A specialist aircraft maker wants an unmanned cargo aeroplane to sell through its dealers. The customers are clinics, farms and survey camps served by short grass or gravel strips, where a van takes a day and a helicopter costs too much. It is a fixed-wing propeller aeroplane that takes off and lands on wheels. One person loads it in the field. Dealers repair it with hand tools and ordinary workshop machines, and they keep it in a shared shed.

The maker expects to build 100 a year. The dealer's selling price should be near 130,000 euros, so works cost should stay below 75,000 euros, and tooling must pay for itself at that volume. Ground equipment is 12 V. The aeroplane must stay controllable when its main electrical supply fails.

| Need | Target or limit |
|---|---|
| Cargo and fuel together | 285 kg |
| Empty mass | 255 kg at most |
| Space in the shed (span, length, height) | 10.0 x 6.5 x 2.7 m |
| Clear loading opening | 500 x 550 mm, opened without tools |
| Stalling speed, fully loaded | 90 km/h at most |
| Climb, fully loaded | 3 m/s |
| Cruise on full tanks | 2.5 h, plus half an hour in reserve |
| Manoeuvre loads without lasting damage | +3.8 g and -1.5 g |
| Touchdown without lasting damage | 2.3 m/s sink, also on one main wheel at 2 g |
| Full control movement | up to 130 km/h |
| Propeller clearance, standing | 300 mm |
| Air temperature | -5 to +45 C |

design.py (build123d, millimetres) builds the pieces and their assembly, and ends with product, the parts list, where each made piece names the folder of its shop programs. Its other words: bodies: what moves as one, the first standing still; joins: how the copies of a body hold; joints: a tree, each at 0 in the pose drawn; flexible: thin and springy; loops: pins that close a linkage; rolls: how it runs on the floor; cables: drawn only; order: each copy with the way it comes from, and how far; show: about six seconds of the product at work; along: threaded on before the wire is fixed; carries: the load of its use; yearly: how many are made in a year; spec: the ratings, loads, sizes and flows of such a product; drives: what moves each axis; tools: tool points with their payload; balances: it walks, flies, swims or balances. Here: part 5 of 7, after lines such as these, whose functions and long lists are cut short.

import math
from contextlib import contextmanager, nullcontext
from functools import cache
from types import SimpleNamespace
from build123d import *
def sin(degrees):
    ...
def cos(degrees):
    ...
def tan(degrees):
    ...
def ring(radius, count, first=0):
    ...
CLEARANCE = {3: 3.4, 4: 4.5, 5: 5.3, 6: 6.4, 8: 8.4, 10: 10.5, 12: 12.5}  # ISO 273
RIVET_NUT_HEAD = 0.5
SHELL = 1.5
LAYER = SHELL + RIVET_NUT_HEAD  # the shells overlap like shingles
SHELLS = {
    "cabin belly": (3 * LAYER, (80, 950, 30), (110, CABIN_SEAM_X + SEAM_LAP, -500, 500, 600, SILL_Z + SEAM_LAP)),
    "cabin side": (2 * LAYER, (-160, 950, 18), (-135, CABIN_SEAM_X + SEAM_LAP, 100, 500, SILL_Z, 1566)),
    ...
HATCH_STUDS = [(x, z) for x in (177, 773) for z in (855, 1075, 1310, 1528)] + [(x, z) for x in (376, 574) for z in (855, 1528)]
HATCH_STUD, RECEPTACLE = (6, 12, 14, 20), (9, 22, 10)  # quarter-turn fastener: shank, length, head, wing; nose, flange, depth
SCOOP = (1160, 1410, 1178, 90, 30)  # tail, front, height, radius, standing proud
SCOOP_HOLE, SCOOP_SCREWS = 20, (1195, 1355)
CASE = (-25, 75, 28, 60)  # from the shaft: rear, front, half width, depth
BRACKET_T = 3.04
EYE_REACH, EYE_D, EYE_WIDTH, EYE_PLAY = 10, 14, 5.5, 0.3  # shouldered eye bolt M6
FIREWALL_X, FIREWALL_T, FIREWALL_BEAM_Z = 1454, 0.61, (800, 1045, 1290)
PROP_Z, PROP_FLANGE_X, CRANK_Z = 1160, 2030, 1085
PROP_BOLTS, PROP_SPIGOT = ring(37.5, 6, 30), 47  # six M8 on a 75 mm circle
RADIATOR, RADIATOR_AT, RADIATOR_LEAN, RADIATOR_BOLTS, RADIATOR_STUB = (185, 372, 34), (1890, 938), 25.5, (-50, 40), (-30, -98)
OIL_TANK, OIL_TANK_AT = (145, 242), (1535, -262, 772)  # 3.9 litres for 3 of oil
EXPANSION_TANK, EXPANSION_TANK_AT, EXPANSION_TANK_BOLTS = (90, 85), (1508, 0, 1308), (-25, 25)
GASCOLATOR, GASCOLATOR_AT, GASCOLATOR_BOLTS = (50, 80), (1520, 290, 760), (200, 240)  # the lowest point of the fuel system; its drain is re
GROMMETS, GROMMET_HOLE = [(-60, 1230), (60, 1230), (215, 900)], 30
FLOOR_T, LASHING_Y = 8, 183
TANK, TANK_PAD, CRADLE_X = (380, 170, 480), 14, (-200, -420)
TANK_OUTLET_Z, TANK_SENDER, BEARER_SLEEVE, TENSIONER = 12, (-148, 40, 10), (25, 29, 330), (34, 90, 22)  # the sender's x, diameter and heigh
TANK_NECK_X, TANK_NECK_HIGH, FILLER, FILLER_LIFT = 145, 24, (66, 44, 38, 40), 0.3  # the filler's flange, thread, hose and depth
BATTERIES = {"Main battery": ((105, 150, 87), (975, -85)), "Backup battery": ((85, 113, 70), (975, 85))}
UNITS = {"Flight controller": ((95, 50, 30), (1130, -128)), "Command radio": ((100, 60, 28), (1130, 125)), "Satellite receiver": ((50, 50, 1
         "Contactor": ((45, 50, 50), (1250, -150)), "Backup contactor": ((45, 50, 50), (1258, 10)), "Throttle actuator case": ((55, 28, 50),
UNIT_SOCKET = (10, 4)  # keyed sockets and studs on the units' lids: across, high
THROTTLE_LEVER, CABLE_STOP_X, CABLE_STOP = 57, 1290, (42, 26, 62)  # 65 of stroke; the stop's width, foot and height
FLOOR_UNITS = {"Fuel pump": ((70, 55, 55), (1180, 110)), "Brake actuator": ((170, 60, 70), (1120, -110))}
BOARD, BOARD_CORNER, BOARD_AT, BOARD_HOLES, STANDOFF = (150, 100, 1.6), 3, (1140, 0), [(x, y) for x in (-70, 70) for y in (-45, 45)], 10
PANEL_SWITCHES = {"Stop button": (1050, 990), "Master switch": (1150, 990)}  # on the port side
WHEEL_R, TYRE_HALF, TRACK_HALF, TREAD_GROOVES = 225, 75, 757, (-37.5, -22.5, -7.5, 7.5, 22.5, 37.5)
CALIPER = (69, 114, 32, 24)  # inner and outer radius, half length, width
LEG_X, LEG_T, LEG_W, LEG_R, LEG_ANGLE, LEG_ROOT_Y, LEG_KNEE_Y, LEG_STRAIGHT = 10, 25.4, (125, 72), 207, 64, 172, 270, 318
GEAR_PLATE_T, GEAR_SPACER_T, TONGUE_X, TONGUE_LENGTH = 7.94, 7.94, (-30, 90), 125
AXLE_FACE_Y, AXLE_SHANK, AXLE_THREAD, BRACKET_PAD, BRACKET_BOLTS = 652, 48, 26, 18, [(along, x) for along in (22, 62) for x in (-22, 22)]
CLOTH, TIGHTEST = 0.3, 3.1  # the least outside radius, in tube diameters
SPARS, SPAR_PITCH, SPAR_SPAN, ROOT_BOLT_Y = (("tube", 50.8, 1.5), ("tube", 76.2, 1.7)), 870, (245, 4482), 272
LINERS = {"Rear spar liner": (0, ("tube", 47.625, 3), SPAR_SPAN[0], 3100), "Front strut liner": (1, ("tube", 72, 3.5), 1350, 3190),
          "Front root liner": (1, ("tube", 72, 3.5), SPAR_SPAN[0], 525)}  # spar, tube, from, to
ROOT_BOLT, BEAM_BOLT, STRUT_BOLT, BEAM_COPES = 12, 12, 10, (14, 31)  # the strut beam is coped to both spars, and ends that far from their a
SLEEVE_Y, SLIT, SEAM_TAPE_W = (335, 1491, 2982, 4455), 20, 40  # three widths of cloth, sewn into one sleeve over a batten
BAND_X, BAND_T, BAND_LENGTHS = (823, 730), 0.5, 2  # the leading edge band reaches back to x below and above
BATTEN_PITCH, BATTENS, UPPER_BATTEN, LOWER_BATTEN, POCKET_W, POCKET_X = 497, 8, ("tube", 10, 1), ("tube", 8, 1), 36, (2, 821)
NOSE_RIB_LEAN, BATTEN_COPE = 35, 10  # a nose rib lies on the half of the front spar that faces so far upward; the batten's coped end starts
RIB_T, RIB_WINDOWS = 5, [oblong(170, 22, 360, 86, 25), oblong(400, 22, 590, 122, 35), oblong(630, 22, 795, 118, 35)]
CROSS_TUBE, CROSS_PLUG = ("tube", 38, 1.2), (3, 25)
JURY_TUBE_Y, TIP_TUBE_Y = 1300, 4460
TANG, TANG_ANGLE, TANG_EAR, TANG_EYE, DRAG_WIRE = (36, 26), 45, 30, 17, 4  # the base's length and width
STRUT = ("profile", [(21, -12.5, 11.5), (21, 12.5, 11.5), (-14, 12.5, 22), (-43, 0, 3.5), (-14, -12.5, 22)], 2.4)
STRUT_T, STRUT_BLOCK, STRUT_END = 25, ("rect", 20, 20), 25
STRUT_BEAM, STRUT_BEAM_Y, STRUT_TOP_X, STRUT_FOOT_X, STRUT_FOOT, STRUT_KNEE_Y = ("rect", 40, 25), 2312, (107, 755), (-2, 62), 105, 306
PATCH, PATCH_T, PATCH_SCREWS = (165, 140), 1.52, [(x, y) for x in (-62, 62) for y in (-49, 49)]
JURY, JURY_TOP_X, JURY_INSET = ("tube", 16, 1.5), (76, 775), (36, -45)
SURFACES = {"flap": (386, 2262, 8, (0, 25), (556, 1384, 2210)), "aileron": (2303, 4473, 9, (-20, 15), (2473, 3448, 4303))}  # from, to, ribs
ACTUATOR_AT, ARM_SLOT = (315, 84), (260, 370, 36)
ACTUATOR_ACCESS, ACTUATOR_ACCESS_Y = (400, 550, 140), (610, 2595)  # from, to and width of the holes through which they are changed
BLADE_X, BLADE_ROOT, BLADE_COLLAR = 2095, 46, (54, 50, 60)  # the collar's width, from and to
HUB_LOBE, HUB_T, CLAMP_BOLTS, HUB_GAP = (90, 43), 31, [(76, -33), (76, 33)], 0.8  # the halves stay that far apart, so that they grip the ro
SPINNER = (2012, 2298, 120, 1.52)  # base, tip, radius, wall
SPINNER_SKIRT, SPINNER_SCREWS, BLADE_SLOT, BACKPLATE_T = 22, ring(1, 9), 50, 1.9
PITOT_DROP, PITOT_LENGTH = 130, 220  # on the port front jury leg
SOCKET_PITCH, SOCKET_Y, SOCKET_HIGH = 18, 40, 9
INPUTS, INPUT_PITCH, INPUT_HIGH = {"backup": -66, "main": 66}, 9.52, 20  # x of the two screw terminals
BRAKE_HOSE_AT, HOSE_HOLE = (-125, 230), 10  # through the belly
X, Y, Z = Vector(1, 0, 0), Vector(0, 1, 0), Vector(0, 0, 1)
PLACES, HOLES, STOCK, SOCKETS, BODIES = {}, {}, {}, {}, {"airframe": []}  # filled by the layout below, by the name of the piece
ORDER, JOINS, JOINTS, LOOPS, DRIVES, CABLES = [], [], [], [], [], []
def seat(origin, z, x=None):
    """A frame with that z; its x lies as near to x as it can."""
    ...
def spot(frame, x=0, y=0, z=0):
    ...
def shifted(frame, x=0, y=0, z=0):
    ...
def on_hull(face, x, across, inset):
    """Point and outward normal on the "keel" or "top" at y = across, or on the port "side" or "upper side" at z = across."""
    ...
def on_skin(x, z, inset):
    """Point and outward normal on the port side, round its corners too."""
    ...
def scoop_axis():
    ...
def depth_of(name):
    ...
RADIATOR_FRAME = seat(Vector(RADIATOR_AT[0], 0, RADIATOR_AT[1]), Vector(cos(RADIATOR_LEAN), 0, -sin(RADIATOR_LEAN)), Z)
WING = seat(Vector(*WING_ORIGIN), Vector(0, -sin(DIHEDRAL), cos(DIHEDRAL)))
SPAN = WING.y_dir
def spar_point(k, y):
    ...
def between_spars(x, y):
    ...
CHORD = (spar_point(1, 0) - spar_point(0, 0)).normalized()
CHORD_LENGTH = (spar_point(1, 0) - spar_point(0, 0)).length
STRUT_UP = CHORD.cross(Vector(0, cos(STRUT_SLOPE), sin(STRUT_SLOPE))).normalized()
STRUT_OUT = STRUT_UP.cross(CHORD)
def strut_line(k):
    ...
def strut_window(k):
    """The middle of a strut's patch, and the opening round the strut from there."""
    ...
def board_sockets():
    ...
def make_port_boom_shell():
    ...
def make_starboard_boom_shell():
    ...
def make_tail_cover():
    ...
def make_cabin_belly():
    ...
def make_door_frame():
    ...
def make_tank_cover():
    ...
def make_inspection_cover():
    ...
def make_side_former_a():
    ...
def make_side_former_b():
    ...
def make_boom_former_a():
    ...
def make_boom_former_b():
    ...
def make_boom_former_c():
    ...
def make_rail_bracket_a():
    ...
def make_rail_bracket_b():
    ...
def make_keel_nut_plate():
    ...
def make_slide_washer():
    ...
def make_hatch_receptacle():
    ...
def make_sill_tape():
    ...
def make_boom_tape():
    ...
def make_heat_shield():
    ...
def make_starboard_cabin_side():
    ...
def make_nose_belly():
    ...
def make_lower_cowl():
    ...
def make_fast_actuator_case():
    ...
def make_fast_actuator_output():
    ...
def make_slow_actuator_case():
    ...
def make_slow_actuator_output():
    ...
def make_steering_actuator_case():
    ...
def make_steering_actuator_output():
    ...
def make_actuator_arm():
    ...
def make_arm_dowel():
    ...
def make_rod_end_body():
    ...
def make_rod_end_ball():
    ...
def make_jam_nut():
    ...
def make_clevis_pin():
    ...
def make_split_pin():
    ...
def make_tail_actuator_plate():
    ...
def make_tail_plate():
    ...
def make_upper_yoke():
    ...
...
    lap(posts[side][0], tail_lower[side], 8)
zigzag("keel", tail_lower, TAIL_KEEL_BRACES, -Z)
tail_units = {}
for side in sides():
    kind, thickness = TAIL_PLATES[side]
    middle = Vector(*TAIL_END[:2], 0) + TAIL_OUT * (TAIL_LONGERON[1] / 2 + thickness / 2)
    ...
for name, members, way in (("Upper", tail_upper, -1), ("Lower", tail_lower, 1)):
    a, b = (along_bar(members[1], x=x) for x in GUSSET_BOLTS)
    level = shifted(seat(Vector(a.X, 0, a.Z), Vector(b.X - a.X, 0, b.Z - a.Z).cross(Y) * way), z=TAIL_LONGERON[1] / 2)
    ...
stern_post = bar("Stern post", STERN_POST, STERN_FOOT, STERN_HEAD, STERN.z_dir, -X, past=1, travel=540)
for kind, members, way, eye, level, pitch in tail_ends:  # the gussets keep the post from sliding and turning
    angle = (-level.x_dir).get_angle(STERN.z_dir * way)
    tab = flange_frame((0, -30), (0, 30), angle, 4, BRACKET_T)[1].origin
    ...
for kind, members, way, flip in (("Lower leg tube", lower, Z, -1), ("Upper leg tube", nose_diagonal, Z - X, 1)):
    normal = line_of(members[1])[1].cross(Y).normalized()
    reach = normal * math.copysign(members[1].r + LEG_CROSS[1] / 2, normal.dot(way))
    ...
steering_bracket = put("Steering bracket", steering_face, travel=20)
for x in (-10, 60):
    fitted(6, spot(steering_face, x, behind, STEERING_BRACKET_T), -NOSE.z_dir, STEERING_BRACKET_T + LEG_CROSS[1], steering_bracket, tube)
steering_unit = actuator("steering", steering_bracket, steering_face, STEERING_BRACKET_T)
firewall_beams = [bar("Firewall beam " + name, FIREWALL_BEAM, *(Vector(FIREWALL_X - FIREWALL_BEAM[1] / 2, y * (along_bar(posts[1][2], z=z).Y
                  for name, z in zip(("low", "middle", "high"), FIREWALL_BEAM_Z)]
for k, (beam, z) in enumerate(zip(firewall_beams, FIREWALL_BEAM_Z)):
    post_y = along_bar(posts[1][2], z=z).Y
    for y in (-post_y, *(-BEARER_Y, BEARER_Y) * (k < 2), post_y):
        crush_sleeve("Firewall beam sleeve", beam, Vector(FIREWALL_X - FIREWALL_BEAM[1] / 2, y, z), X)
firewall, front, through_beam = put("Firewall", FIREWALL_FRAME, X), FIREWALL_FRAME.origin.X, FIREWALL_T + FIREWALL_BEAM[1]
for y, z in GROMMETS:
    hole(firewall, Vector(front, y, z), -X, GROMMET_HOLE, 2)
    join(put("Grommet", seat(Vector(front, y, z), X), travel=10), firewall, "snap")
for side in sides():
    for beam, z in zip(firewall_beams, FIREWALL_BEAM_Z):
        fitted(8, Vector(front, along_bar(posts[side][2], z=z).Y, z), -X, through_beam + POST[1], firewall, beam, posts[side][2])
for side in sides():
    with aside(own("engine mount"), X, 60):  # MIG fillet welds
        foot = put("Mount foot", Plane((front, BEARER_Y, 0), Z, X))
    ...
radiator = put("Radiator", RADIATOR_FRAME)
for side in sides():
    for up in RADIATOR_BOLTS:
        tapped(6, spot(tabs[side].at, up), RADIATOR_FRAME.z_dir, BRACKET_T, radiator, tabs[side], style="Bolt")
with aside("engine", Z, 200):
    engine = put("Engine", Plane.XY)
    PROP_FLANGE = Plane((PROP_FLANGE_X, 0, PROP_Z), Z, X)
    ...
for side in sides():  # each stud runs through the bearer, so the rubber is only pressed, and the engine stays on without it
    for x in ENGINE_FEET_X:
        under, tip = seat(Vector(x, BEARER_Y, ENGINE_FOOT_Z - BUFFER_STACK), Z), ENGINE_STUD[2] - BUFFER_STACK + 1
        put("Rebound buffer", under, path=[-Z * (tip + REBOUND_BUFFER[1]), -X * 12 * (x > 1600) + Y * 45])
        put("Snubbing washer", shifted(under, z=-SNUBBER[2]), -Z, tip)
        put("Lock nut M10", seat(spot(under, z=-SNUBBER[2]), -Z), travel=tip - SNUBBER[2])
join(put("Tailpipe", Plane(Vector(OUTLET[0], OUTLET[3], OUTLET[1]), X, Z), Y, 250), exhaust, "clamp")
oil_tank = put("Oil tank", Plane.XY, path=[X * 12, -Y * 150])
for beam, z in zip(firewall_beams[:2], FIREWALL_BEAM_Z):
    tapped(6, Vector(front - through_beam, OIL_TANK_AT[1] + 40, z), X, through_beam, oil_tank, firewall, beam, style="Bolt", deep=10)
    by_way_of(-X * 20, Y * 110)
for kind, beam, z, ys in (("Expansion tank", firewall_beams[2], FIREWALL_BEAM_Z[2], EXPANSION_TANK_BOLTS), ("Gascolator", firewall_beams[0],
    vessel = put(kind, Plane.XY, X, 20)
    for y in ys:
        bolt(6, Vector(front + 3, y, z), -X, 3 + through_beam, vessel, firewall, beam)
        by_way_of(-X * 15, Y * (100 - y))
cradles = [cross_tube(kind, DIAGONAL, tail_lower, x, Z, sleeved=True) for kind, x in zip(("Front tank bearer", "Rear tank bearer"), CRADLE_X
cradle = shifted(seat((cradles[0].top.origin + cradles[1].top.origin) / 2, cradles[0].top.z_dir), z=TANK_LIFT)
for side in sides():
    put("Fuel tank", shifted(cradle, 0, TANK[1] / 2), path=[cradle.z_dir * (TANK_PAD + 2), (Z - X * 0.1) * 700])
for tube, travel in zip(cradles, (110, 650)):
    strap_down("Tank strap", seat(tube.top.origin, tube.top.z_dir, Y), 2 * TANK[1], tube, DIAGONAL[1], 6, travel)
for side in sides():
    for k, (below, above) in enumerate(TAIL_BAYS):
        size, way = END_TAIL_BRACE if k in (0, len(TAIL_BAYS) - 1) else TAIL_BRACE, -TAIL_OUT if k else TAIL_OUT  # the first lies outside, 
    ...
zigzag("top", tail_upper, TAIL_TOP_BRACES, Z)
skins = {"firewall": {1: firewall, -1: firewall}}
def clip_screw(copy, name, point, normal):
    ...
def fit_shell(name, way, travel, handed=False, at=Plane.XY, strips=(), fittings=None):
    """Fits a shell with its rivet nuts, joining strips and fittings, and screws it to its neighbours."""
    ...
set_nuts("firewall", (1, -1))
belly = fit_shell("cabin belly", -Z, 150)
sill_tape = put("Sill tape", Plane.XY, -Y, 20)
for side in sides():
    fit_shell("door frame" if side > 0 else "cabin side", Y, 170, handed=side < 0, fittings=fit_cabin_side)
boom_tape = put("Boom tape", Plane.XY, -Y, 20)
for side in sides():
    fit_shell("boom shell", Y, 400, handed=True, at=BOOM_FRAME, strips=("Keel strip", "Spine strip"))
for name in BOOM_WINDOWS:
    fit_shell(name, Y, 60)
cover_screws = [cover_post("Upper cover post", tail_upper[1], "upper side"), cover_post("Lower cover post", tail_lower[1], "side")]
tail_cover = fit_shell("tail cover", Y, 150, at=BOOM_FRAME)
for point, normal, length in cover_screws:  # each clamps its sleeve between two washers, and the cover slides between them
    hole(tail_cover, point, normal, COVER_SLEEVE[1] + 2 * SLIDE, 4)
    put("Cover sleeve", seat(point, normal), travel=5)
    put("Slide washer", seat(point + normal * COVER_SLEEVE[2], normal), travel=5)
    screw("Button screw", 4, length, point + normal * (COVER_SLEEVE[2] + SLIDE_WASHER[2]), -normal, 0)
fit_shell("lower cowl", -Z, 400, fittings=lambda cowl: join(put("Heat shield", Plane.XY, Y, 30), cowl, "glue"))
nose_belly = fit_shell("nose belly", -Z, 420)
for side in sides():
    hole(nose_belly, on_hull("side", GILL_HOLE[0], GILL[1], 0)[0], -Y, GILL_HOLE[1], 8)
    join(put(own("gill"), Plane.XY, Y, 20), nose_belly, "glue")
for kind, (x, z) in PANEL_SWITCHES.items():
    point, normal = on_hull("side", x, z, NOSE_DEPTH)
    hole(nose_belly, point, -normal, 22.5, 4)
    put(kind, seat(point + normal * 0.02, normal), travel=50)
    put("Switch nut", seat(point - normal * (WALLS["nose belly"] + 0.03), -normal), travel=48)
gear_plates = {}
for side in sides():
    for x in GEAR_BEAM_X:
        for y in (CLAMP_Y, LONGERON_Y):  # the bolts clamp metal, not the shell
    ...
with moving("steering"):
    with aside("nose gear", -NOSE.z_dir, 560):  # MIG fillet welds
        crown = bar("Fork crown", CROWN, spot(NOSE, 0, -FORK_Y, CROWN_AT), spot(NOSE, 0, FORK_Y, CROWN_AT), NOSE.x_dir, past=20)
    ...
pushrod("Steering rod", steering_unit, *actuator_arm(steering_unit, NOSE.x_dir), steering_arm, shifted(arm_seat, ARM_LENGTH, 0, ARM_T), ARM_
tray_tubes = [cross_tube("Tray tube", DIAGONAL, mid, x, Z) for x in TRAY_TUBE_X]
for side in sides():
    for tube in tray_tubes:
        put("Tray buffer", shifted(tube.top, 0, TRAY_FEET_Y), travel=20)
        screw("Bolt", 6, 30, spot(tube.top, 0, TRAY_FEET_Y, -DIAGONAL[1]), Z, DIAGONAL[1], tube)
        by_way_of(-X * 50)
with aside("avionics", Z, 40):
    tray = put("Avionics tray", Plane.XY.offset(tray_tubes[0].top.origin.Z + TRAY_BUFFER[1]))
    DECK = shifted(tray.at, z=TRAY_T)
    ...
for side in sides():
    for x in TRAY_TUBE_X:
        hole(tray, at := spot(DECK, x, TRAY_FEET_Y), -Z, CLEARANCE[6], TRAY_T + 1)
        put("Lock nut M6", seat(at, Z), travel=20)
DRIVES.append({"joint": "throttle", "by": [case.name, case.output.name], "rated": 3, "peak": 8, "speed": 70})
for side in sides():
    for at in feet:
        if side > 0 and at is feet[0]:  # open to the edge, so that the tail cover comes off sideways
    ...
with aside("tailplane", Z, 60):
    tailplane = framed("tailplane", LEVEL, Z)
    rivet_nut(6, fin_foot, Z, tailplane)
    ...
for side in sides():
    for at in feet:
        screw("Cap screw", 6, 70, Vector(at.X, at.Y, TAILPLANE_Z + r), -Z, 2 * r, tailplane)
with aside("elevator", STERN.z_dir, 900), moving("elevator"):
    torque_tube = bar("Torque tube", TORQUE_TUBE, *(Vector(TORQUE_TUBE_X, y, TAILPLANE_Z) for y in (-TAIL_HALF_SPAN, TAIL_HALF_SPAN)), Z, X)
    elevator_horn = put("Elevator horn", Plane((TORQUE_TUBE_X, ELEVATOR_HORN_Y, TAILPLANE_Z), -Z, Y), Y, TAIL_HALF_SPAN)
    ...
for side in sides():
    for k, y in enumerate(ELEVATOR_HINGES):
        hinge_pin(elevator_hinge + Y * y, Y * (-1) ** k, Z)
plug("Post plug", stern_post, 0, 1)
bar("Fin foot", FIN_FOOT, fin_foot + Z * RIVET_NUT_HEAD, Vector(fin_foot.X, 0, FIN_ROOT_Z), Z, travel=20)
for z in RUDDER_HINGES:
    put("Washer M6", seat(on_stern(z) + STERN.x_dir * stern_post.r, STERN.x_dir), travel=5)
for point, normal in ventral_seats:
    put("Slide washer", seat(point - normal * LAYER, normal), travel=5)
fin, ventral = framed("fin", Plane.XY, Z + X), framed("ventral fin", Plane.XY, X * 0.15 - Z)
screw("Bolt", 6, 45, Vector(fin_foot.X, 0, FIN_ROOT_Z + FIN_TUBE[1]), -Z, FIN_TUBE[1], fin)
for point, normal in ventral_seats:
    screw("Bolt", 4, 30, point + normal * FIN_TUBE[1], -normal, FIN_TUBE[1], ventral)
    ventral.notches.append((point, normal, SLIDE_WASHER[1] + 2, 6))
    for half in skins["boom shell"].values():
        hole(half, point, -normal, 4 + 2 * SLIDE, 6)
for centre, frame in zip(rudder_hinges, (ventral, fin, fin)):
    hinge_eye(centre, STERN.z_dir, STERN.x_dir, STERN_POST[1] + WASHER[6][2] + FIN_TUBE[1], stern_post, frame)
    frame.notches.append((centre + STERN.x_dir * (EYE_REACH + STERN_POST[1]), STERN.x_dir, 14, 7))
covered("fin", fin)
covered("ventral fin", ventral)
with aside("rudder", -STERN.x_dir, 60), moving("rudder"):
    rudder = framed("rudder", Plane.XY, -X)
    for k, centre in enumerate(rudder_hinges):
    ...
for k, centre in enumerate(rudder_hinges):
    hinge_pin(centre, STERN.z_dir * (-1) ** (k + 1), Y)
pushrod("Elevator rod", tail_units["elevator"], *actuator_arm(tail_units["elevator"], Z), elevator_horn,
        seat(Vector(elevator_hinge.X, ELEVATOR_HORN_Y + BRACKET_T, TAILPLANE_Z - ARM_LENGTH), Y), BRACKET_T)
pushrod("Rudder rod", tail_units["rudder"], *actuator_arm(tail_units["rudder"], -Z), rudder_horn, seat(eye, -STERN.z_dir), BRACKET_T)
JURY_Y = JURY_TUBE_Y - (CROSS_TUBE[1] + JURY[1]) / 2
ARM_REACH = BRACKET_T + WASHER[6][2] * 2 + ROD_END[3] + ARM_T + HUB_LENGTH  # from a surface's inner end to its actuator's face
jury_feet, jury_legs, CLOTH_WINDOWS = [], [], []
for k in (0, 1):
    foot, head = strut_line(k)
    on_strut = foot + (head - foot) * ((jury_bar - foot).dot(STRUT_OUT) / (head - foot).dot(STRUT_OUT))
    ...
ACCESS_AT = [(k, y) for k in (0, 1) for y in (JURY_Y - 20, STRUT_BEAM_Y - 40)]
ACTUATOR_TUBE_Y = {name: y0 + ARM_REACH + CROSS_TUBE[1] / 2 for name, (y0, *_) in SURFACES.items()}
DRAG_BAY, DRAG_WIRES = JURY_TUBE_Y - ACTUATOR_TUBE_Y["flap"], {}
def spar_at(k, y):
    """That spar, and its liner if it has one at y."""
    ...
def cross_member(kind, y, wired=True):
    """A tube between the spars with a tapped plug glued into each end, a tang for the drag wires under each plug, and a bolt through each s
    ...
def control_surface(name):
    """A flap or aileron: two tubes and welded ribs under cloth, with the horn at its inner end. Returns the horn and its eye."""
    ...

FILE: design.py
for side in sides():
    with aside(own("wing"), STRUT_OUT, 300):
        spars = [bar(kind, size, spar_point(k, SPAR_SPAN[0]), spar_point(k, SPAR_SPAN[1]), CHORD, CHORD) for k, (kind, size) in enumerate(zip(("Rear spar", "Front spar"), SPARS))]
        liners = {kind: bar(kind, size, spar_point(k, y0), spar_point(k, y1), -SPAN, CHORD, travel=y1 - SPAR_SPAN[0] + 5) for kind, (k, size, y0, y1) in LINERS.items()}
        root_rib = put("Root rib", shifted(WING, y=SLEEVE_Y[0] + RIB_T / 2), -SPAN, 100)
        beam = bar(own("strut beam"), STRUT_BEAM, between_spars(BEAM_COPES[0], STRUT_BEAM_Y), between_spars(CHORD_LENGTH - BEAM_COPES[1], STRUT_BEAM_Y), SPAN, STRUT_OUT, travel=SPAR_SPAN[1] - STRUT_BEAM_Y + 30)
        for k, out in enumerate((-CHORD, CHORD)):
            hole(beam, spar_point(k, STRUT_BEAM_Y - 30), SPAN, SPARS[k][1], 60, cope=True)
            fitted_screw(BEAM_BOLT, spar_point(k, STRUT_BEAM_Y) + out * spars[k].r, -out, SPARS[k][1], beam, *spar_at(k, STRUT_BEAM_Y))
        tubes, wing_units = {}, {}
        for name, (y0, *_) in SURFACES.items():
            tubes[name] = cross_member("Actuator tube", ACTUATOR_TUBE_Y[name])
            bracket = put("Wing actuator bracket", shifted(WING, y=y0 + ARM_REACH - BRACKET_T / 2), WING.z_dir, 60)
            for x in (ACTUATOR_AT[0] - 10, ACTUATOR_AT[0] + 60):
                bolt(6, between_spars(x, y0 + ARM_REACH + CROSS_TUBE[1]), -SPAN, BRACKET_T + CROSS_TUBE[1], bracket, tubes[name])
            wing_units[name] = actuator(own(name).lower(), bracket, seat(spot(WING, ACTUATOR_AT[0], y0 + ARM_REACH, ACTUATOR_AT[1]), -SPAN))
        jury_tube = cross_member("Jury tube", JURY_TUBE_Y)
        middle_tube, outer_tube = (cross_member("Drag tube", y + DRAG_BAY) for y in (JURY_TUBE_Y, ACTUATOR_TUBE_Y["aileron"]))
        DRAG_WIRES[side] = [(inner.eyes[k, 1], outer.eyes[1 - k, -1]) for inner, outer in ((tubes["flap"], jury_tube), (jury_tube, middle_tube), (tubes["aileron"], outer_tube)) for k in (0, 1)]
        for *_, hinges in SURFACES.values():
            for y in hinges:
                hinge_eye(between_spars(-spars[0].r - EYE_REACH, y), SPAN, CHORD, SPARS[0][1], *spar_at(0, y))
        batten_ys = [BATTEN_PITCH * k for k in range(1, BATTENS + 1)]
        nose_ribs = [put("Nose rib", shifted(WING, y=BATTEN_PITCH * k / 2), X * cos(NOSE_RIB_LEAN) + WING.z_dir * sin(NOSE_RIB_LEAN), 50) for k in range(2, 2 * BATTENS + 2)]
        for rib in nose_ribs:
            join(rib, spars[1], "glue")
        battens = [put("Upper batten", shifted(WING, y=y), WING.z_dir, 30) for y in batten_ys]
        for batten, rib, y in zip(battens, nose_ribs[::2], batten_ys):
            hole(batten, spar_point(0, y - UPPER_BATTEN[1]), SPAN, SPARS[0][1], 2 * UPPER_BATTEN[1], cope=True)
            join(batten, rib, "glue")
        cloths, doublers = [], []
        for k, kind in enumerate((own("inner sleeve"), own("middle sleeve"), "Outer sleeve")):
            if k == 2:
                tip_rib = put("Tip rib", shifted(WING, y=TIP_TUBE_Y - CROSS_TUBE[1] / 2 - RIB_T), SPAN, 60)
                cross_member("Tip tube", TIP_TUBE_Y, wired=False)
            with aside(own(f"sleeve {k + 1}"), SPAN, SPAR_SPAN[1] - SLEEVE_Y[k] + 10):
                cloths.append(put(kind, shifted(WING, y=sum(SLEEVE_Y[k:k + 2]) / 2)))
                for n, name in enumerate(("Rear", "Front") if k == 1 else ()):
                    doublers.append(put(name + " patch doubler", Plane(spot(WING, *strut_window(n)[0], PATCH_T / 2), X, SPAN), WING.z_dir, 10))
                    join(doublers[n], cloths[k], "glue")
                    for x, y in PATCH_SCREWS:
                        clinch_nut(doublers[n].at.origin + X * x + SPAN * y + WING.z_dir * (PATCH_T / 2), WING.z_dir, doublers[n], PATCH_T)
            for spar in spars:
                join(cloths[k], spar, "glue")

        def cloth_at(y):
            return cloths[sum(y >= end for end in SLEEVE_Y[1:3])]

        def cloths_under(y, width):
            return [cloth for cloth, y0, y1 in zip(cloths, SLEEVE_Y, SLEEVE_Y[1:]) if y0 - width / 2 < y < y1 + width / 2]

        for rib, cloth in ((root_rib, cloths[0]), (tip_rib, cloths[2])):
            for other in (*spars, cloth):
                join(rib, other, "glue")
        for k, name in enumerate(("Rear", "Front")):
            join(put(name + " spar cap", seat(spar_point(k, SPAR_SPAN[1]), SPAN), travel=15), spars[k], "glue")
        for batten, y in zip(battens, batten_ys):  # the upper pockets are not drawn
            for cloth in cloths_under(y, UPPER_BATTEN[1]):
                join(batten, cloth, "glue")
        for y in SLEEVE_Y[1:3]:
            tape = put("Seam tape", shifted(WING, y=y), WING.z_dir, 20)
            for cloth in cloths_under(y, SEAM_TAPE_W):
                join(tape, cloth, "sew")
        for y in (*batten_ys, SLEEVE_Y[-1] - POCKET_W / 2):
            pocket = put("Batten pocket", Plane(spot(WING, sum(POCKET_X) / 2, y, -CLOTH), SPAN, -WING.z_dir), travel=10)
            for cloth in cloths_under(y, POCKET_W):
                join(pocket, cloth, "sew")
            batten = bar("Lower batten", LOWER_BATTEN, *(spot(WING, x, y, -CLOTH - LOWER_BATTEN[1] / 2) for x in POCKET_X), -X, SPAN, past=-5, travel=830)
            join(batten, pocket, "glue")  # it lies loose, and the pocket's ends are stitched shut over it
        for k in range(BAND_LENGTHS):
            y = SLEEVE_Y[0] + (SLEEVE_Y[-1] - SLEEVE_Y[0]) * (k + 0.5) / BAND_LENGTHS
            band = put("Leading edge band", shifted(WING, y=y), X, 230)
            for cloth in cloths_under(y, (SLEEVE_Y[-1] - SLEEVE_Y[0]) / BAND_LENGTHS):
                join(band, cloth, "glue")

        # Lift struts and jury frame; their upper bolts are reached through the hand holes
        legs, struts = [], [None, None]
        for name, (a, b) in zip(("Rear", "Front"), jury_legs):
            legs.append(bar(name + " jury leg", JURY, a, b, a - b, SPAN, past=12, travel=80))
            lap(legs[-1], jury_tube, 5)
        if side > 0:  # clear of the propeller's wash
            pitot = put("Pitot probe", seat(jury_legs[1][1] - legs[1].at.z_dir * PITOT_DROP, legs[1].at.z_dir), -legs[1].at.z_dir, STOCK[legs[1].kind][1] - PITOT_DROP + 10)
            join(pitot, legs[1], "clamp")
        for k, name in ((1, "Front"), (0, "Rear")):
            patch = put(name + " strut patch", Plane(spot(WING, *strut_window(k)[0], -CLOTH - PATCH_T / 2), X, SPAN), -WING.z_dir, 20)
            for x, y in PATCH_SCREWS:
                screw("Button screw", 4, 6, patch.at.origin + X * x + SPAN * y - WING.z_dir * (PATCH_T / 2), WING.z_dir, PATCH_T + CLOTH, patch, cloths[1])
            foot, head = strut_line(k)
            way = (head - foot).normalized()
            with aside(own(name.lower() + " strut"), -way, 220):
                strut = struts[k] = bar(name + " lift strut", STRUT, foot, head, STRUT_UP, CHORD, past=STRUT_END)
                strut.blocks = [bar("Strut block", STRUT_BLOCK, p - out * (STRUT_END - 1), p + out * (STRUT_END - 1), out, CHORD, travel=55) for p, out in ((foot, -way), (head, way))]
                for insert in strut.blocks:
                    join(insert, strut, "glue")
            fitted_screw(STRUT_BOLT, head + STRUT_UP * (STRUT_T / 2), -STRUT_UP, STRUT_T, beam, strut, strut.blocks[1])
        cross = bar(own("jury bar"), JURY, *jury_feet, CHORD, STRUT_UP, past=12, travel=400)
        for leg, strut, at in zip(legs, struts, jury_feet):
            bolt(5, at - STRUT_UP * (STRUT_T + cross.r), STRUT_UP, STRUT_T + JURY[1], strut, cross, style="Button screw")
            lap(leg, cross, 5)
            plug("Jury plug", leg, 0)
        plug("Jury plug", cross, 0, 1)
        for kind, y in [(("Rear", "Front")[k] + " access patch", y) for k, y in ACCESS_AT] + [("Actuator patch", y) for y in ACTUATOR_ACCESS_Y]:
            join(put(kind, shifted(WING, y=y), WING.z_dir, 20), cloth_at(y), "glue")  # hook-and-loop tape, so that they peel off
        for name, unit in wing_units.items():
            horn, eye = control_surface(name)
            pushrod("Wing rod", unit, *actuator_arm(unit, WING.z_dir, path=[-SPAN * 6, WING.z_dir * 90]), horn, eye, BRACKET_T)
    for k, out in enumerate((-CHORD, CHORD)):
        fitted(ROOT_BOLT, spar_point(k, ROOT_BOLT_Y) + CHORD * (spars[k].r + 2 * carries[k].r * (k == 0)), -CHORD, 2 * (spars[k].r + carries[k].r), *spar_at(k, ROOT_BOLT_Y), carries[k])
        if k == 0:
            by_way_of(-Y * 80, X * 45, Z * 150)
        fitted(STRUT_BOLT, strut_line(k)[0] - STRUT_UP * (STRUT_T / 2), STRUT_UP, STRUT_T + GEAR_PLATE_T, gear_plates[side], struts[k], struts[k].blocks[0])

# Roof, upper cowls and propeller
TANK_NECK = spot(cradle, TANK_NECK_X, TANK[1] / 2, TANK[2] + TANK_NECK_HIGH)
FILLER_SEAT = seat(*on_hull("top", TANK_NECK.X, TANK_NECK.Y, depth_of("cabin roof")))


def fit_fillers(roof):
    for _ in sides():
        hole(roof, FILLER_SEAT.origin, -FILLER_SEAT.z_dir, FILLER[1] + 0.5, 4)
        put("Fuel filler", shifted(FILLER_SEAT, z=FILLER_LIFT), travel=FILLER[3] + 5)
        put("Filler nut", seat(spot(FILLER_SEAT, z=-SHELL), -FILLER_SEAT.z_dir), travel=FILLER[3] + 2)


def fit_scoop_screws(cowl):
    a, b = scoop_axis()
    out = Z.cross(b - a).normalized()
    for x in SCOOP_SCREWS:
        clip_screw(cowl, "upper cowl", a + (b - a) * ((x - a.X) / (b.X - a.X)) + out * (SCOOP[3] - depth_of("upper cowl")), out)


roof = fit_shell("cabin roof", X + Z * 0.1, 40, fittings=fit_fillers)
for side in sides():
    upper_cowl = fit_shell("upper cowl", Y, 400, handed=True, strips=("Cowl strip", "Cowl nose strip"), fittings=fit_scoop_screws)
    hole(upper_cowl, on_hull("side", SCOOP[1] + 30, SCOOP[2], 0)[0] + Y * 13, -X, SCOOP_HOLE, 60)
hatch = fit_shell("cargo hatch", Y, 140)  # it lifts off after a quarter turn of its captive studs, whose wings are its grips
by_way_of(X * 600)
for x, z in HATCH_STUDS:
    point, normal = on_skin(x, z, depth_of("door frame"))
    hole(hatch, point + normal * LAYER, -normal, CLEARANCE[6], SHELL + 1)
    put("Hatch stud", seat(point + normal * (LAYER + 0.02), normal), travel=HATCH_STUD[1] + 3)
with moving("propeller"):
    with aside("backplate", X, 20):
        backplate = put("Spinner backplate", Plane(spot(PROP_FLANGE, z=BACKPLATE_T), Z, -X))
        radials = [PROP_FLANGE.x_dir * u + PROP_FLANGE.y_dir * v for u, v in SPINNER_SCREWS]
        for out in radials:
            rivet_nut(4, spot(PROP_FLANGE, z=-10) + out * (SPINNER[2] - SPINNER[3] - RIVET_NUT_HEAD - 0.05), out, backplate, BACKPLATE_T)
    spacer = put("Propeller spacer", shifted(PROP_FLANGE, z=BACKPLATE_T), travel=20)
    centre = shifted(PROP_FLANGE, z=BLADE_X - PROP_FLANGE_X)
    with aside("propeller", X, 30):
        halves = [put("Propeller hub half", centre)]
        for u, v in ring(1, 3):
            put("Propeller blade", Plane(centre.origin, X, centre.x_dir * u + centre.y_dir * v), X, 40)
        halves.append(put("Propeller hub half", Plane(centre.origin, Z, -X), X, 40))
        for angle in (0, 120, 240):
            for u, v in CLAMP_BOLTS:
                bolt(8, spot(centre, u * cos(angle) - v * sin(angle), u * sin(angle) + v * cos(angle), HUB_T), -X, 2 * HUB_T, *halves, style="Cap screw")
    for u, v in PROP_BOLTS:
        tapped(8, spot(centre, u, v, HUB_T), -X, BLADE_X + HUB_T - PROP_FLANGE_X, shaft, *halves, spacer, backplate)
    spinner = put("Spinner", Plane((SPINNER[1], 0, PROP_Z), Z, -X), X, 130)
    for k, out in enumerate(radials):
        skin = spinner if k % 3 else put("Spinner filler", Plane((SPINNER[0], 0, PROP_Z), out, X), out, 10)
        screw("Button screw", 4, 12, spot(PROP_FLANGE, z=-10) + out * SPINNER[2], -out, SPINNER[3] + 0.5, skin)
hinge("propeller", "airframe", centre.origin, -X)
DRIVES.append({"joint": "propeller", "by": [engine.name, shaft.name], "rated": 285, "peak": 300, "speed": 2390 * 6})

# Cables and hoses; their ties, clips, end fittings and the plugs at the wing roots are left out
def cable(d, finish, *points, radius=0, first="airframe"):
    """A run through those corners, each rounded."""
    points, through = [Vector(p) for p in points], []
    for k, here in enumerate(points):
        back, ahead = (points[max(k - 1, 0)] - here), (points[min(k + 1, len(points) - 1)] - here)
        if 0 < k < len(points) - 1:
            cut = min((radius or 4 * d) / tan(back.get_angle(ahead) / 2), back.length * (0.9 if k == 1 else 0.48), ahead.length * (0.9 if k == len(points) - 2 else 0.48))
            through += [(here + back.normalized() * cut, -back), (here + ahead.normalized() * cut, ahead)]
        else:
            through.append((here, ahead - back))
    CABLES.append({"d": d, "finish": finish, "through": [["airframe" if k else first, listed(at), listed(way.normalized())] for k, (at, way) in enumerate(through)]})


def rising(at, z):
    return [Vector(at), Vector(*tuple(at)[:2], z)]


def from_socket(name, z):
    return rising(hand(spot(board.at, *board_sockets()[name], BOARD[2] + SOCKET_HIGH)), z)


def from_input(name, pole, z):
    return rising(spot(board.at, INPUTS[name], pole * INPUT_PITCH / 2, BOARD[2] + INPUT_HIGH), z)


def from_battery(name, pole, z):
    (_, length, height), (x, y) = BATTERIES[name]
    return rising(spot(DECK, x, y - pole * (length / 2 - 20), height + 6), z)


def to_unit(name, dx, dy, z):
    base, (size, (x, y)) = (DECK, UNITS[name]) if name in UNITS else (shifted(floor.at, z=FLOOR_T), FLOOR_UNITS[name])
    SOCKETS.setdefault(name, []).append((dx, dy))
    return rising(spot(base, x + dx, y + dy, size[2] + UNIT_SOCKET[1]), z)[::-1]


def to_actuator(unit, lead=35):
    return [spot(unit.at, CASE[1] + 10 + out, 0, -CASE[3] / 2) for out in (lead, 0)]


def through_grommet(k, dy, dz):
    return [(FIREWALL_X + dx, GROMMETS[k][0] + dy, GROMMETS[k][1] + dz) for dx in (-75, 45)]


RED, BLACK, HOSE = "red rubber", "black rubber", "dark grey rubber"
cable(7, RED, *from_battery("Main battery", 1, 1440), *to_unit("Contactor", -12, -16, 1440))
cable(5, RED, *from_battery("Backup battery", 1, 1455), *to_unit("Backup contactor", -12, -16, 1455))
cable(5, RED, *from_input("main", 1, 1385), *to_unit("Contactor", -12, 16, 1385))
cable(5, RED, *from_input("backup", 1, 1468), *to_unit("Backup contactor", -12, 16, 1468))
cable(4, RED, *to_unit("Contactor", -12, 0, 1398)[::-1], *to_unit("Backup contactor", -12, 0, 1398))  # to the charger
cable(5, BLACK, *from_battery("Main battery", -1, 1428), *from_input("main", -1, 1428)[::-1])
cable(5, BLACK, *from_battery("Backup battery", -1, 1412), *from_input("backup", -1, 1412)[::-1])
cable(7, BLACK, *from_battery("Main battery", -1, 1480), (1340, -40, 1480), (1340, -55, 1227), *through_grommet(0, 5, -3)[1:], (1499, -45, 1171))  # engine earth
cable(7, RED, *to_unit("Contactor", 12, -16, 1390)[::-1], (1340, -120, 1390), (1340, -65, 1227), *through_grommet(0, -5, -3)[1:], (1499, -85, 1188))  # starter
cable(5, RED, *to_unit("Contactor", 12, 0, 1375)[::-1], (1355, -100, 1375), (1355, -60, 1236), (1520, -60, 1236), (1520, -20, 1182))  # generator
cable(8, BLACK, *to_unit("Flight controller", 25, 0, 1402)[::-1], (1345, 20, 1402), (1345, 55, 1230), *through_grommet(1, -5, 0)[1:], (1540, 30, 1215), (1580, 30, 1215))  # ignition and engine sensors
for k, (kind, (x, z)) in enumerate(PANEL_SWITCHES.items()):
    point, normal = on_hull("side", x, z, NOSE_DEPTH)
    cable(5, BLACK, point - normal * 45, (x, 325, z), (x, 325, 1400), (x, 200, 1492 - 8 * k), *to_unit("Contactor", 12 * k, 16, 1492 - 8 * k))
    cable(4, BLACK, point - normal * 45 + X * 6, (x + 6, 325, z), (x + 6, 325, 1400), (x + 6, 200, 1480 - 8 * k), *to_unit("Backup contactor", 12 * k, 16, 1480 - 8 * k))
cable(5, BLACK, *to_unit("Contactor", 0, -16, 1372)[::-1], *to_unit("Flight controller", 0, -12, 1372))  # the stop button's contacts, and the starter relay
for name in ("Command radio", "Throttle actuator case", "Flight controller", "Satellite receiver"):
    cable(4, BLACK, *from_socket(name, 1364), *to_unit(name, 16 if name.startswith("Throttle") else -15, 0, 1364))
cable(5, BLACK, *from_socket("steering", 1395), (1322, 165, 1395), (1322, 165, 1130), (1250, 215, 1096), *to_actuator(steering_unit, 30))
beside_leg = [spot(pitot.at, -JURY[1] / 2 - 2.5, 0, z) for z in (PITOT_DROP - 30, 15)]
cable(4, BLACK, *from_socket("Pitot probe", 1500), (860, 135, 1507), (441, 135, 1507), spot(WING, 520, 150, 38), spot(WING, 520, 355, 38), spot(WING, 520, 420, 100), spot(WING, 720, JURY_Y - 80, 80), *beside_leg)
for k, (name, (_, (_, y))) in enumerate(FLOOR_UNITS.items()):
    cable(5, BLACK, *from_socket(name, 1412 + 8 * k), (1322, y, 1412 + 8 * k), (1322, y, 1150), *to_unit(name, 0, 0, 900))
for k, (name, turn) in enumerate((("elevator", [(-2470, 2, 1350), (-2640, 10, 1350)]), ("rudder", [(-2430, 10, 1400)]))):
    cable(5, BLACK, *from_socket(name, 1500), (860, 140, 1500 + 6 * k), (0, 150 + 6 * k, 1500), (-150, 180 + 6 * k, 1460), (-2360, 8 + 6 * k, 1460), *turn, *to_actuator(tail_units[name]))

for side in sides():
    for k, (name, unit) in enumerate(wing_units.items()):
        x, z = 470 + 25 * k, ACTUATOR_AT[1]
        cable(5, BLACK, *from_socket(own(name).lower(), 1514), (860, 150, 1514 + 6 * k), (x - 79, 150, 1520), spot(WING, x, 150, 38), spot(WING, x, 355, 38), spot(WING, x, 420, z), *to_actuator(unit, x - ACTUATOR_AT[0] - CASE[1] - 10))
    k, rear = side < 0, LEG_X - LEG_W[0] / 2 - 4
    cable(9, HOSE, spot(cradle, TANK[0] / 2 + 15, TANK[1] / 2, TANK_OUTLET_Z), (-40, TANK[1] / 2, 892), (40, side * (218 - 12 * k), 805), (1010, side * (218 - 12 * k), 805), (1090, side * (122 - 24 * k), 797), (1145, side * (122 - 24 * k), 797))  # fuel
    point, normal = on_hull("keel", *BRAKE_HOSE_AT, depth_of("boom shell") - 0.1)
    hole(skins["boom shell"][side], point, -normal, HOSE_HOLE, 4)
    join(put("Hose grommet", seat(point, normal), travel=8), skins["boom shell"][side], "snap")
    cable(5, BLACK, (1035, -side * (100 + 20 * k), 810), (980, -side * (100 + 20 * k), 810), (920, -side * (212 + 8 * k), 795), (0, -side * (212 + 8 * k), 795), (BRAKE_HOSE_AT[0], 150, 795), point - normal * 50, point + normal * 35,
          (rear, 300, 680), (rear, 380, 655), (rear, 465, 560), (LEG_X - LEG_W[1] / 2 - 10, 595, 300), *rising((LEG_X - 78, AXLE_FACE_Y + 16, WHEEL_R + CALIPER[2]), 300)[::-1])  # brake
    cable(22, HOSE, *(spot(RADIATOR_FRAME, *RADIATOR_STUB, -RADIATOR[2] - out) for out in (20, 45)), (1560, 98, 945), *rising((1500, 22, 1027), 945)[::-1], radius=70)  # coolant, in a fire sleeve
    cable(4, BLACK, hand(spot(THROTTLE, THROTTLE_LEVER - 2 * side, 5, 7)), *(hand(SHEATHS[k] + X * x) for x in (-15, 40)), (1365, side * 65, 1230 + 4 * side), (1480, side * 65, 1230 + 4 * side),
          (1500, 70, 1262), (1540, 100, 1262), (1540, 141, 1240), first="throttle")  # Bowden cable to a carburettor, whose spring pulls it back
    cable(FILLER[2], HOSE, spot(FILLER_SEAT, z=FILLER_LIFT - FILLER[3]), TANK_NECK)
    cable(3, "green rubber", *(spot(FILLER_SEAT, 0, FILLER[1] / 2 + out, -SHELL - 3) for out in (6, 40)), (carry_points[0].X, 165, 1640), along_bar(carries[0], y=165) + Z * carries[0].r)  # bonds the filler to the frame
    cable(4, BLACK, *rising(spot(cradle, TANK_SENDER[0], TANK[1] / 2, TANK[2] + TANK_SENDER[2]), 1462), (-250, 130, 1462), (0, 125, 1490), (860, 120, 1492), (1070, side * 20, 1492),
          *map(hand, to_unit("Flight controller", -35, 12 * side, 1420)))  # fuel level
    for n, (a, b) in enumerate(DRAG_WIRES[side]):  # 1 x 19 drag wires, 13 kN, pinned to the tangs; their forks and turnbuckles are left out
        cable(DRAG_WIRE, "stainless steel", a, (a + b) / 2 + WING.z_dir * ((-1) ** n * DRAG_WIRE * 0.6), b, radius=1000)
gascolator_top = Vector(GASCOLATOR_AT) + Z * GASCOLATOR[1]
cable(9, HOSE, (1215, 110, 797), (1250, 110, 797), (1290, 190, 900), through_grommet(2, 0, 0)[0], (gascolator_top.X - 10, *GROMMETS[2]), *rising(gascolator_top - (X + Y) * 10, GROMMETS[2][1])[::-1])
cable(9, HOSE, *rising(gascolator_top + (X + Y) * 10, 1000), (1510, 215, 1120), (1520, 180, 1183))  # fuel to the carburettors
cable(14, HOSE, Vector(EXPANSION_TANK_AT) + Vector(EXPANSION_TANK[0] / 2 + 10, 0, 20), *rising((1720, 0, 1170), EXPANSION_TANK_AT[2] + 20)[::-1])  # coolant
cable(5, "green rubber", *((front + dx, 100, FIREWALL_BEAM_Z[2]) for dx in (0, 25)), *rising((1560, 60, 1170), FIREWALL_BEAM_Z[2] - 20)[::-1])  # bonds the frame to the engine
cable(9, HOSE, *rising((1510, 165, 1250), 1295), *rising((1510, -165, 1250), 1295)[::-1])
for x, z in ((1525, 1095), (1550, 1070)):  # oil
    cable(14, HOSE, *rising((x, -228, sum(OIL_TANK[1:], OIL_TANK_AT[2])), z), (x + 18, -105, z))


if __name__ == "__main__":
    assembly = Compound(children=[
        *[at * make_gear_beam() for at in PLACES["Gear beam"]],  # Gear beam
        *[at * make_floor_beam() for at in PLACES["Floor beam"]],  # Floor beam
        *[at * make_cargo_floor() for at in PLACES["Cargo floor"]],  # Cargo floor
        *[at * make_lashing_eye() for at in PLACES["Lashing eye"]],  # Lashing eye
        *[at * make_fuel_pump() for at in PLACES["Fuel pump"]],  # Fuel pump
        *[at * make_brake_actuator() for at in PLACES["Brake actuator"]],  # Brake actuator
        *[at * make_floor_beam_nut() for at in PLACES["Floor beam nut"]],  # Floor beam nut
        *[at * make_beam_shim() for at in PLACES["Beam shim"]],  # Beam shim
        *[at * make_port_lower_longeron() for at in PLACES["Port lower longeron"]],  # Port lower longeron
        *[at * make_longeron_doubler() for at in PLACES["Longeron doubler"]],  # Longeron doubler
        *[at * make_port_rear_post() for at in PLACES["Port rear post"]],  # Port rear post
        *[at * make_front_post() for at in PLACES["Front post"]],  # Front post
        *[at * make_firewall_post() for at in PLACES["Firewall post"]],  # Firewall post
        *[at * make_port_top_longeron() for at in PLACES["Port top longeron"]],  # Port top longeron
        *[at * make_port_nose_longeron() for at in PLACES["Port nose longeron"]],  # Port nose longeron
        *[at * make_cabin_diagonal() for at in PLACES["Cabin diagonal"]],  # Cabin diagonal
        *[at * make_lock_pin() for at in PLACES["Lock pin"]],  # Lock pin
        *[at * make_long_lock_pin() for at in PLACES["Long lock pin"]],  # Long lock pin
        *[at * make_lock_clip() for at in PLACES["Lock clip"]],  # Lock clip
        *[at * make_port_nose_diagonal() for at in PLACES["Port nose diagonal"]],  # Port nose diagonal
        *[at * make_screen_brace() for at in PLACES["Screen brace"]],  # Screen brace
        *[at * make_starboard_lower_longeron() for at in PLACES["Starboard lower longeron"]],  # Starboard lower longeron
        *[at * make_starboard_rear_post() for at in PLACES["Starboard rear post"]],  # Starboard rear post
        *[at * make_starboard_top_longeron() for at in PLACES["Starboard top longeron"]],  # Starboard top longeron
        *[at * make_starboard_nose_longeron() for at in PLACES["Starboard nose longeron"]],  # Starboard nose longeron
        *[at * make_starboard_nose_diagonal() for at in PLACES["Starboard nose diagonal"]],  # Starboard nose diagonal
        *[at * make_rear_carry_through() for at in PLACES["Rear carry-through"]],  # Rear carry-through
        *[at * make_front_carry_through() for at in PLACES["Front carry-through"]],  # Front carry-through
        *[at * make_port_frame_brace() for at in PLACES["Port frame brace"]],  # Port frame brace
        *[at * make_starboard_frame_brace() for at in PLACES["Starboard frame brace"]],  # Starboard frame brace
        *[at * make_roof_brace() for at in PLACES["Roof brace"]],  # Roof brace
        *[at * make_port_upper_tail_longeron() for at in PLACES["Port upper tail longeron"]],  # Port upper tail longeron
        *[at * make_starboard_upper_tail_longeron() for at in PLACES["Starboard upper tail longeron"]],  # Starboard upper tail longeron
        *[at * make_port_lower_tail_longeron() for at in PLACES["Port lower tail longeron"]],  # Port lower tail longeron
        *[at * make_starboard_lower_tail_longeron() for at in PLACES["Starboard lower tail longeron"]],  # Starboard lower tail longeron
        *[at * make_tail_keel_brace_a() for at in PLACES["Tail keel brace A"]],  # Tail keel brace A
        *[at * make_tail_keel_brace_b() for at in PLACES["Tail keel brace B"]],  # Tail keel brace B
        *[at * make_tail_keel_brace_c() for at in PLACES["Tail keel brace C"]],  # Tail keel brace C
        *[at * make_tail_plate() for at in PLACES["Tail plate"]],  # Tail plate
        *[at * make_tail_actuator_plate() for at in PLACES["Tail actuator plate"]],  # Tail actuator plate
        *[at * make_fast_actuator_case() for at in PLACES["Fast actuator case"]],  # Fast actuator case
        *[at * make_fast_actuator_output() for at in PLACES["Fast actuator output"]],  # Fast actuator output
        *[at * make_slow_actuator_case() for at in PLACES["Slow actuator case"]],  # Slow actuator case
        *[at * make_slow_actuator_output() for at in PLACES["Slow actuator output"]],  # Slow actuator output
        *[at * make_upper_yoke() for at in PLACES["Upper yoke"]],  # Upper yoke
        *[at * make_lower_yoke() for at in PLACES["Lower yoke"]],  # Lower yoke
        *[at * make_stern_post() for at in PLACES["Stern post"]],  # Stern post
        *[at * make_upper_gusset() for at in PLACES["Upper gusset"]],  # Upper gusset
        *[at * make_lower_gusset() for at in PLACES["Lower gusset"]],  # Lower gusset
        *[at * make_lower_leg_tube() for at in PLACES["Lower leg tube"]],  # Lower leg tube
        *[at * make_leg_block() for at in PLACES["Leg block"]],  # Leg block
        *[at * make_leg_bush() for at in PLACES["Leg bush"]],  # Leg bush
        *[at * make_upper_leg_tube() for at in PLACES["Upper leg tube"]],  # Upper leg tube
        *[at * make_steering_bracket() for at in PLACES["Steering bracket"]],  # Steering bracket
        *[at * make_steering_actuator_case() for at in PLACES["Steering actuator case"]],  # Steering actuator case
        *[at * make_steering_actuator_output() for at in PLACES["Steering actuator output"]],  # Steering actuator output
        *[at * make_firewall_beam_low() for at in PLACES["Firewall beam low"]],  # Firewall beam low
        *[at * make_firewall_beam_middle() for at in PLACES["Firewall beam middle"]],  # Firewall beam middle
        *[at * make_firewall_beam_high() for at in PLACES["Firewall beam high"]],  # Firewall beam high
        *[at * make_firewall_beam_sleeve() for at in PLACES["Firewall beam sleeve"]],  # Firewall beam sleeve
        *[at * make_firewall() for at in PLACES["Firewall"]],  # Firewall
        *[at * make_grommet() for at in PLACES["Grommet"]],  # Grommet
        *[at * make_mount_foot() for at in PLACES["Mount foot"]],  # Mount foot
        *[at * make_engine_bearer() for at in PLACES["Engine bearer"]],  # Engine bearer
        *[at * make_bearer_prop() for at in PLACES["Bearer prop"]],  # Bearer prop
        *[at * make_bearer_bush() for at in PLACES["Bearer bush"]],  # Bearer bush
        *[at * make_radiator_tab() for at in PLACES["Radiator tab"]],  # Radiator tab
        *[at * make_radiator() for at in PLACES["Radiator"]],  # Radiator
        *[at * make_engine() for at in PLACES["Engine"]],  # Engine
        *[at * make_propeller_shaft() for at in PLACES["Propeller shaft"]],  # Propeller shaft
        *[at * make_exhaust() for at in PLACES["Exhaust"]],  # Exhaust
        *[at * make_engine_stud() for at in PLACES["Engine stud"]],  # Engine stud
        *[at * make_buffer_sleeve() for at in PLACES["Buffer sleeve"]],  # Buffer sleeve
        *[at * make_engine_buffer() for at in PLACES["Engine buffer"]],  # Engine buffer
        *[at * make_rebound_buffer() for at in PLACES["Rebound buffer"]],  # Rebound buffer
        *[at * make_snubbing_washer() for at in PLACES["Snubbing washer"]],  # Snubbing washer
        *[at * make_tailpipe() for at in PLACES["Tailpipe"]],  # Tailpipe
        *[at * make_oil_tank() for at in PLACES["Oil tank"]],  # Oil tank
        *[at * make_expansion_tank() for at in PLACES["Expansion tank"]],  # Expansion tank
        *[at * make_gascolator() for at in PLACES["Gascolator"]],  # Gascolator
        *[at * make_front_tank_bearer() for at in PLACES["Front tank bearer"]],  # Front tank bearer
        *[at * make_bearer_sleeve() for at in PLACES["Bearer sleeve"]],  # Bearer sleeve
        *[at * make_rear_tank_bearer() for at in PLACES["Rear tank bearer"]],  # Rear tank bearer
        *[at * make_fuel_tank() for at in PLACES["Fuel tank"]],  # Fuel tank
        *[at * make_tank_strap() for at in PLACES["Tank strap"]],  # Tank strap
        *[at * make_tail_side_brace_a() for at in PLACES["Tail side brace A"]],  # Tail side brace A
        *[at * make_tail_side_brace_b() for at in PLACES["Tail side brace B"]],  # Tail side brace B
        *[at * make_tail_side_brace_c() for at in PLACES["Tail side brace C"]],  # Tail side brace C
        *[at * make_tail_side_brace_d() for at in PLACES["Tail side brace D"]],  # Tail side brace D
        *[at * make_tail_side_brace_e() for at in PLACES["Tail side brace E"]],  # Tail side brace E
        *[at * make_tail_post() for at in PLACES["Tail post"]],  # Tail post
        *[at * make_tail_top_brace_a() for at in PLACES["Tail top brace A"]],  # Tail top brace A
        *[at * make_tail_top_brace_b() for at in PLACES["Tail top brace B"]],  # Tail top brace B
        *[at * make_tail_top_brace_c() for at in PLACES["Tail top brace C"]],  # Tail top brace C
        *[at * make_cabin_belly() for at in PLACES["Cabin belly"]],  # Cabin belly
        *[at * make_sill_tape() for at in PLACES["Sill tape"]],  # Sill tape
        *[at * make_door_frame() for at in PLACES["Door frame"]],  # Door frame
        *[at * make_rail_bracket_a() for at in PLACES["Rail bracket A"]],  # Rail bracket A
        *[at * make_rail_bracket_b() for at in PLACES["Rail bracket B"]],  # Rail bracket B
        *[at * make_hatch_receptacle() for at in PLACES["Hatch receptacle"]],  # Hatch receptacle
        *[at * make_starboard_cabin_side() for at in PLACES["Starboard cabin side"]],  # Starboard cabin side
        *[at * make_side_former_a() for at in PLACES["Side former A"]],  # Side former A
        *[at * make_side_former_b() for at in PLACES["Side former B"]],  # Side former B
        *[at * make_boom_tape() for at in PLACES["Boom tape"]],  # Boom tape
        *[at * make_shell_spacer() for at in PLACES["Shell spacer"]],  # Shell spacer
        *[at * make_port_boom_shell() for at in PLACES["Port boom shell"]],  # Port boom shell
        *[at * make_boom_former_a() for at in PLACES["Boom former A"]],  # Boom former A
        *[at * make_boom_former_b() for at in PLACES["Boom former B"]],  # Boom former B
        *[at * make_boom_former_c() for at in PLACES["Boom former C"]],  # Boom former C
        *[at * make_keel_strip() for at in PLACES["Keel strip"]],  # Keel strip
        *[at * make_keel_nut_plate() for at in PLACES["Keel nut plate"]],  # Keel nut plate
        *[at * make_spine_strip() for at in PLACES["Spine strip"]],  # Spine strip
        *[at * make_starboard_boom_shell() for at in PLACES["Starboard boom shell"]],  # Starboard boom shell
        *[at * make_tank_cover() for at in PLACES["Tank cover"]],  # Tank cover
        *[at * make_inspection_cover() for at in PLACES["Inspection cover"]],  # Inspection cover
        *[at * make_upper_cover_post() for at in PLACES["Upper cover post"]],  # Upper cover post
        *[at * make_lower_cover_post() for at in PLACES["Lower cover post"]],  # Lower cover post
        *[at * make_tail_cover() for at in PLACES["Tail cover"]],  # Tail cover
        *[at * make_cover_sleeve() for at in PLACES["Cover sleeve"]],  # Cover sleeve
        *[at * make_lower_cowl() for at in PLACES["Lower cowl"]],  # Lower cowl
        *[at * make_heat_shield() for at in PLACES["Heat shield"]],  # Heat shield
        *[at * make_nose_belly() for at in PLACES["Nose belly"]],  # Nose belly
        *[at * make_port_gill() for at in PLACES["Port gill"]],  # Port gill
        *[at * make_starboard_gill() for at in PLACES["Starboard gill"]],  # Starboard gill
        *[at * make_stop_button() for at in PLACES["Stop button"]],  # Stop button
        *[at * make_switch_nut() for at in PLACES["Switch nut"]],  # Switch nut
        *[at * make_master_switch() for at in PLACES["Master switch"]],  # Master switch
        *[at * make_gear_spacer() for at in PLACES["Gear spacer"]],  # Gear spacer
        *[at * make_port_gear_plate() for at in PLACES["Port gear plate"]],  # Port gear plate
        *[at * make_main_leg() for at in PLACES["Main leg"]],  # Main leg
        *[at * make_dowel() for at in PLACES["Dowel"]],  # Dowel
        *[at * make_axle_bracket() for at in PLACES["Axle bracket"]],  # Axle bracket
        *[at * make_main_axle() for at in PLACES["Main axle"]],  # Main axle
        *[at * make_torque_plate() for at in PLACES["Torque plate"]],  # Torque plate
        *[at * make_wheel_hub() for at in PLACES["Wheel hub"]],  # Wheel hub
        *[at * make_bearing_outer_ring() for at in PLACES["Bearing outer ring"]],  # Bearing outer ring
        *[at * make_bearing_inner_ring() for at in PLACES["Bearing inner ring"]],  # Bearing inner ring
        *[at * make_bearing_spacer() for at in PLACES["Bearing spacer"]],  # Bearing spacer
        *[at * make_rim_half() for at in PLACES["Rim half"]],  # Rim half

        *[at * make_tyre_valve() for at in PLACES["Tyre valve"]],  # Tyre valve
        *[at * make_tyre() for at in PLACES["Tyre"]],  # Tyre
        *[at * make_disc_carrier() for at in PLACES["Disc carrier"]],  # Disc carrier
        *[at * make_brake_disc() for at in PLACES["Brake disc"]],  # Brake disc
        *[at * make_brake_caliper() for at in PLACES["Brake caliper"]],  # Brake caliper
        *[at * make_clamp_bar() for at in PLACES["Clamp bar"]],  # Clamp bar
        *[at * make_starboard_gear_plate() for at in PLACES["Starboard gear plate"]],  # Starboard gear plate
        *[at * make_fork_crown() for at in PLACES["Fork crown"]],  # Fork crown
        *[at * make_nose_leg() for at in PLACES["Nose leg"]],  # Nose leg
        *[at * make_fork_tube() for at in PLACES["Fork tube"]],  # Fork tube
        *[at * make_leg_collar() for at in PLACES["Leg collar"]],  # Leg collar
        *[at * make_fork_eye() for at in PLACES["Fork eye"]],  # Fork eye
        *[at * make_nose_axle() for at in PLACES["Nose axle"]],  # Nose axle
        *[at * make_axle_collar() for at in PLACES["Axle collar"]],  # Axle collar
        *[at * make_fork_plug() for at in PLACES["Fork plug"]],  # Fork plug
        *[at * make_steering_sleeve() for at in PLACES["Steering sleeve"]],  # Steering sleeve
        *[at * make_steering_arm() for at in PLACES["Steering arm"]],  # Steering arm
        *[at * make_actuator_arm() for at in PLACES["Actuator arm"]],  # Actuator arm
        *[at * make_arm_dowel() for at in PLACES["Arm dowel"]],  # Arm dowel
        *[at * make_steering_rod() for at in PLACES["Steering rod"]],  # Steering rod
        *[at * make_jam_nut() for at in PLACES["Jam nut"]],  # Jam nut
        *[at * make_rod_end_body() for at in PLACES["Rod end body"]],  # Rod end body
        *[at * make_rod_end_ball() for at in PLACES["Rod end ball"]],  # Rod end ball
        *[at * make_tray_tube() for at in PLACES["Tray tube"]],  # Tray tube
        *[at * make_tray_buffer() for at in PLACES["Tray buffer"]],  # Tray buffer
        *[at * make_avionics_tray() for at in PLACES["Avionics tray"]],  # Avionics tray
        *[at * make_main_battery() for at in PLACES["Main battery"]],  # Main battery
        *[at * make_main_battery_strap() for at in PLACES["Main battery strap"]],  # Main battery strap
        *[at * make_backup_battery() for at in PLACES["Backup battery"]],  # Backup battery
        *[at * make_backup_battery_strap() for at in PLACES["Backup battery strap"]],  # Backup battery strap
        *[at * make_flight_controller() for at in PLACES["Flight controller"]],  # Flight controller
        *[at * make_command_radio() for at in PLACES["Command radio"]],  # Command radio
        *[at * make_satellite_receiver() for at in PLACES["Satellite receiver"]],  # Satellite receiver
        *[at * make_contactor() for at in PLACES["Contactor"]],  # Contactor
        *[at * make_backup_contactor() for at in PLACES["Backup contactor"]],  # Backup contactor
        *[at * make_throttle_actuator_case() for at in PLACES["Throttle actuator case"]],  # Throttle actuator case
        *[at * make_throttle_actuator_lever() for at in PLACES["Throttle actuator lever"]],  # Throttle actuator lever
        *[at * make_cable_stop() for at in PLACES["Cable stop"]],  # Cable stop
        *[at * make_standoff() for at in PLACES["Standoff"]],  # Standoff
        *[at * make_power_board() for at in PLACES["Power board"]],  # Power board
        *[at * make_tailplane_foot() for at in PLACES["Tailplane foot"]],  # Tailplane foot
        *[at * make_tailplane_frame() for at in PLACES["Tailplane frame"]],  # Tailplane frame
        *[at * make_tailplane_rib_b() for at in PLACES["Tailplane rib B"]],  # Tailplane rib B
        *[at * make_tailplane_rib_a() for at in PLACES["Tailplane rib A"]],  # Tailplane rib A
        *[at * make_tailplane_cover() for at in PLACES["Tailplane cover"]],  # Tailplane cover
        *[at * make_torque_tube() for at in PLACES["Torque tube"]],  # Torque tube
        *[at * make_elevator_horn() for at in PLACES["Elevator horn"]],  # Elevator horn
        *[at * make_torque_tube_plug() for at in PLACES["Torque tube plug"]],  # Torque tube plug
        *[at * make_elevator_frame() for at in PLACES["Elevator frame"]],  # Elevator frame
        *[at * make_elevator_rib_a() for at in PLACES["Elevator rib A"]],  # Elevator rib A
        *[at * make_elevator_rib_b() for at in PLACES["Elevator rib B"]],  # Elevator rib B
        *[at * make_elevator_cover_a() for at in PLACES["Elevator cover A"]],  # Elevator cover A
        *[at * make_elevator_cover_b() for at in PLACES["Elevator cover B"]],  # Elevator cover B
        *[at * make_clevis_pin() for at in PLACES["Clevis pin"]],  # Clevis pin
        *[at * make_split_pin() for at in PLACES["Split pin"]],  # Split pin
        *[at * make_post_plug() for at in PLACES["Post plug"]],  # Post plug
        *[at * make_fin_foot() for at in PLACES["Fin foot"]],  # Fin foot
        *[at * make_slide_washer() for at in PLACES["Slide washer"]],  # Slide washer
        *[at * make_fin_frame() for at in PLACES["Fin frame"]],  # Fin frame
        *[at * make_fin_rib_a() for at in PLACES["Fin rib A"]],  # Fin rib A
        *[at * make_fin_rib_b() for at in PLACES["Fin rib B"]],  # Fin rib B
        *[at * make_ventral_fin_frame() for at in PLACES["Ventral fin frame"]],  # Ventral fin frame
        *[at * make_ventral_fin_rib_b() for at in PLACES["Ventral fin rib B"]],  # Ventral fin rib B
        *[at * make_ventral_fin_rib_a() for at in PLACES["Ventral fin rib A"]],  # Ventral fin rib A
        *[at * make_fin_cover_a() for at in PLACES["Fin cover A"]],  # Fin cover A
        *[at * make_fin_cover_b() for at in PLACES["Fin cover B"]],  # Fin cover B
        *[at * make_ventral_fin_cover_a() for at in PLACES["Ventral fin cover A"]],  # Ventral fin cover A
        *[at * make_ventral_fin_cover_b() for at in PLACES["Ventral fin cover B"]],  # Ventral fin cover B
        *[at * make_rudder_frame() for at in PLACES["Rudder frame"]],  # Rudder frame
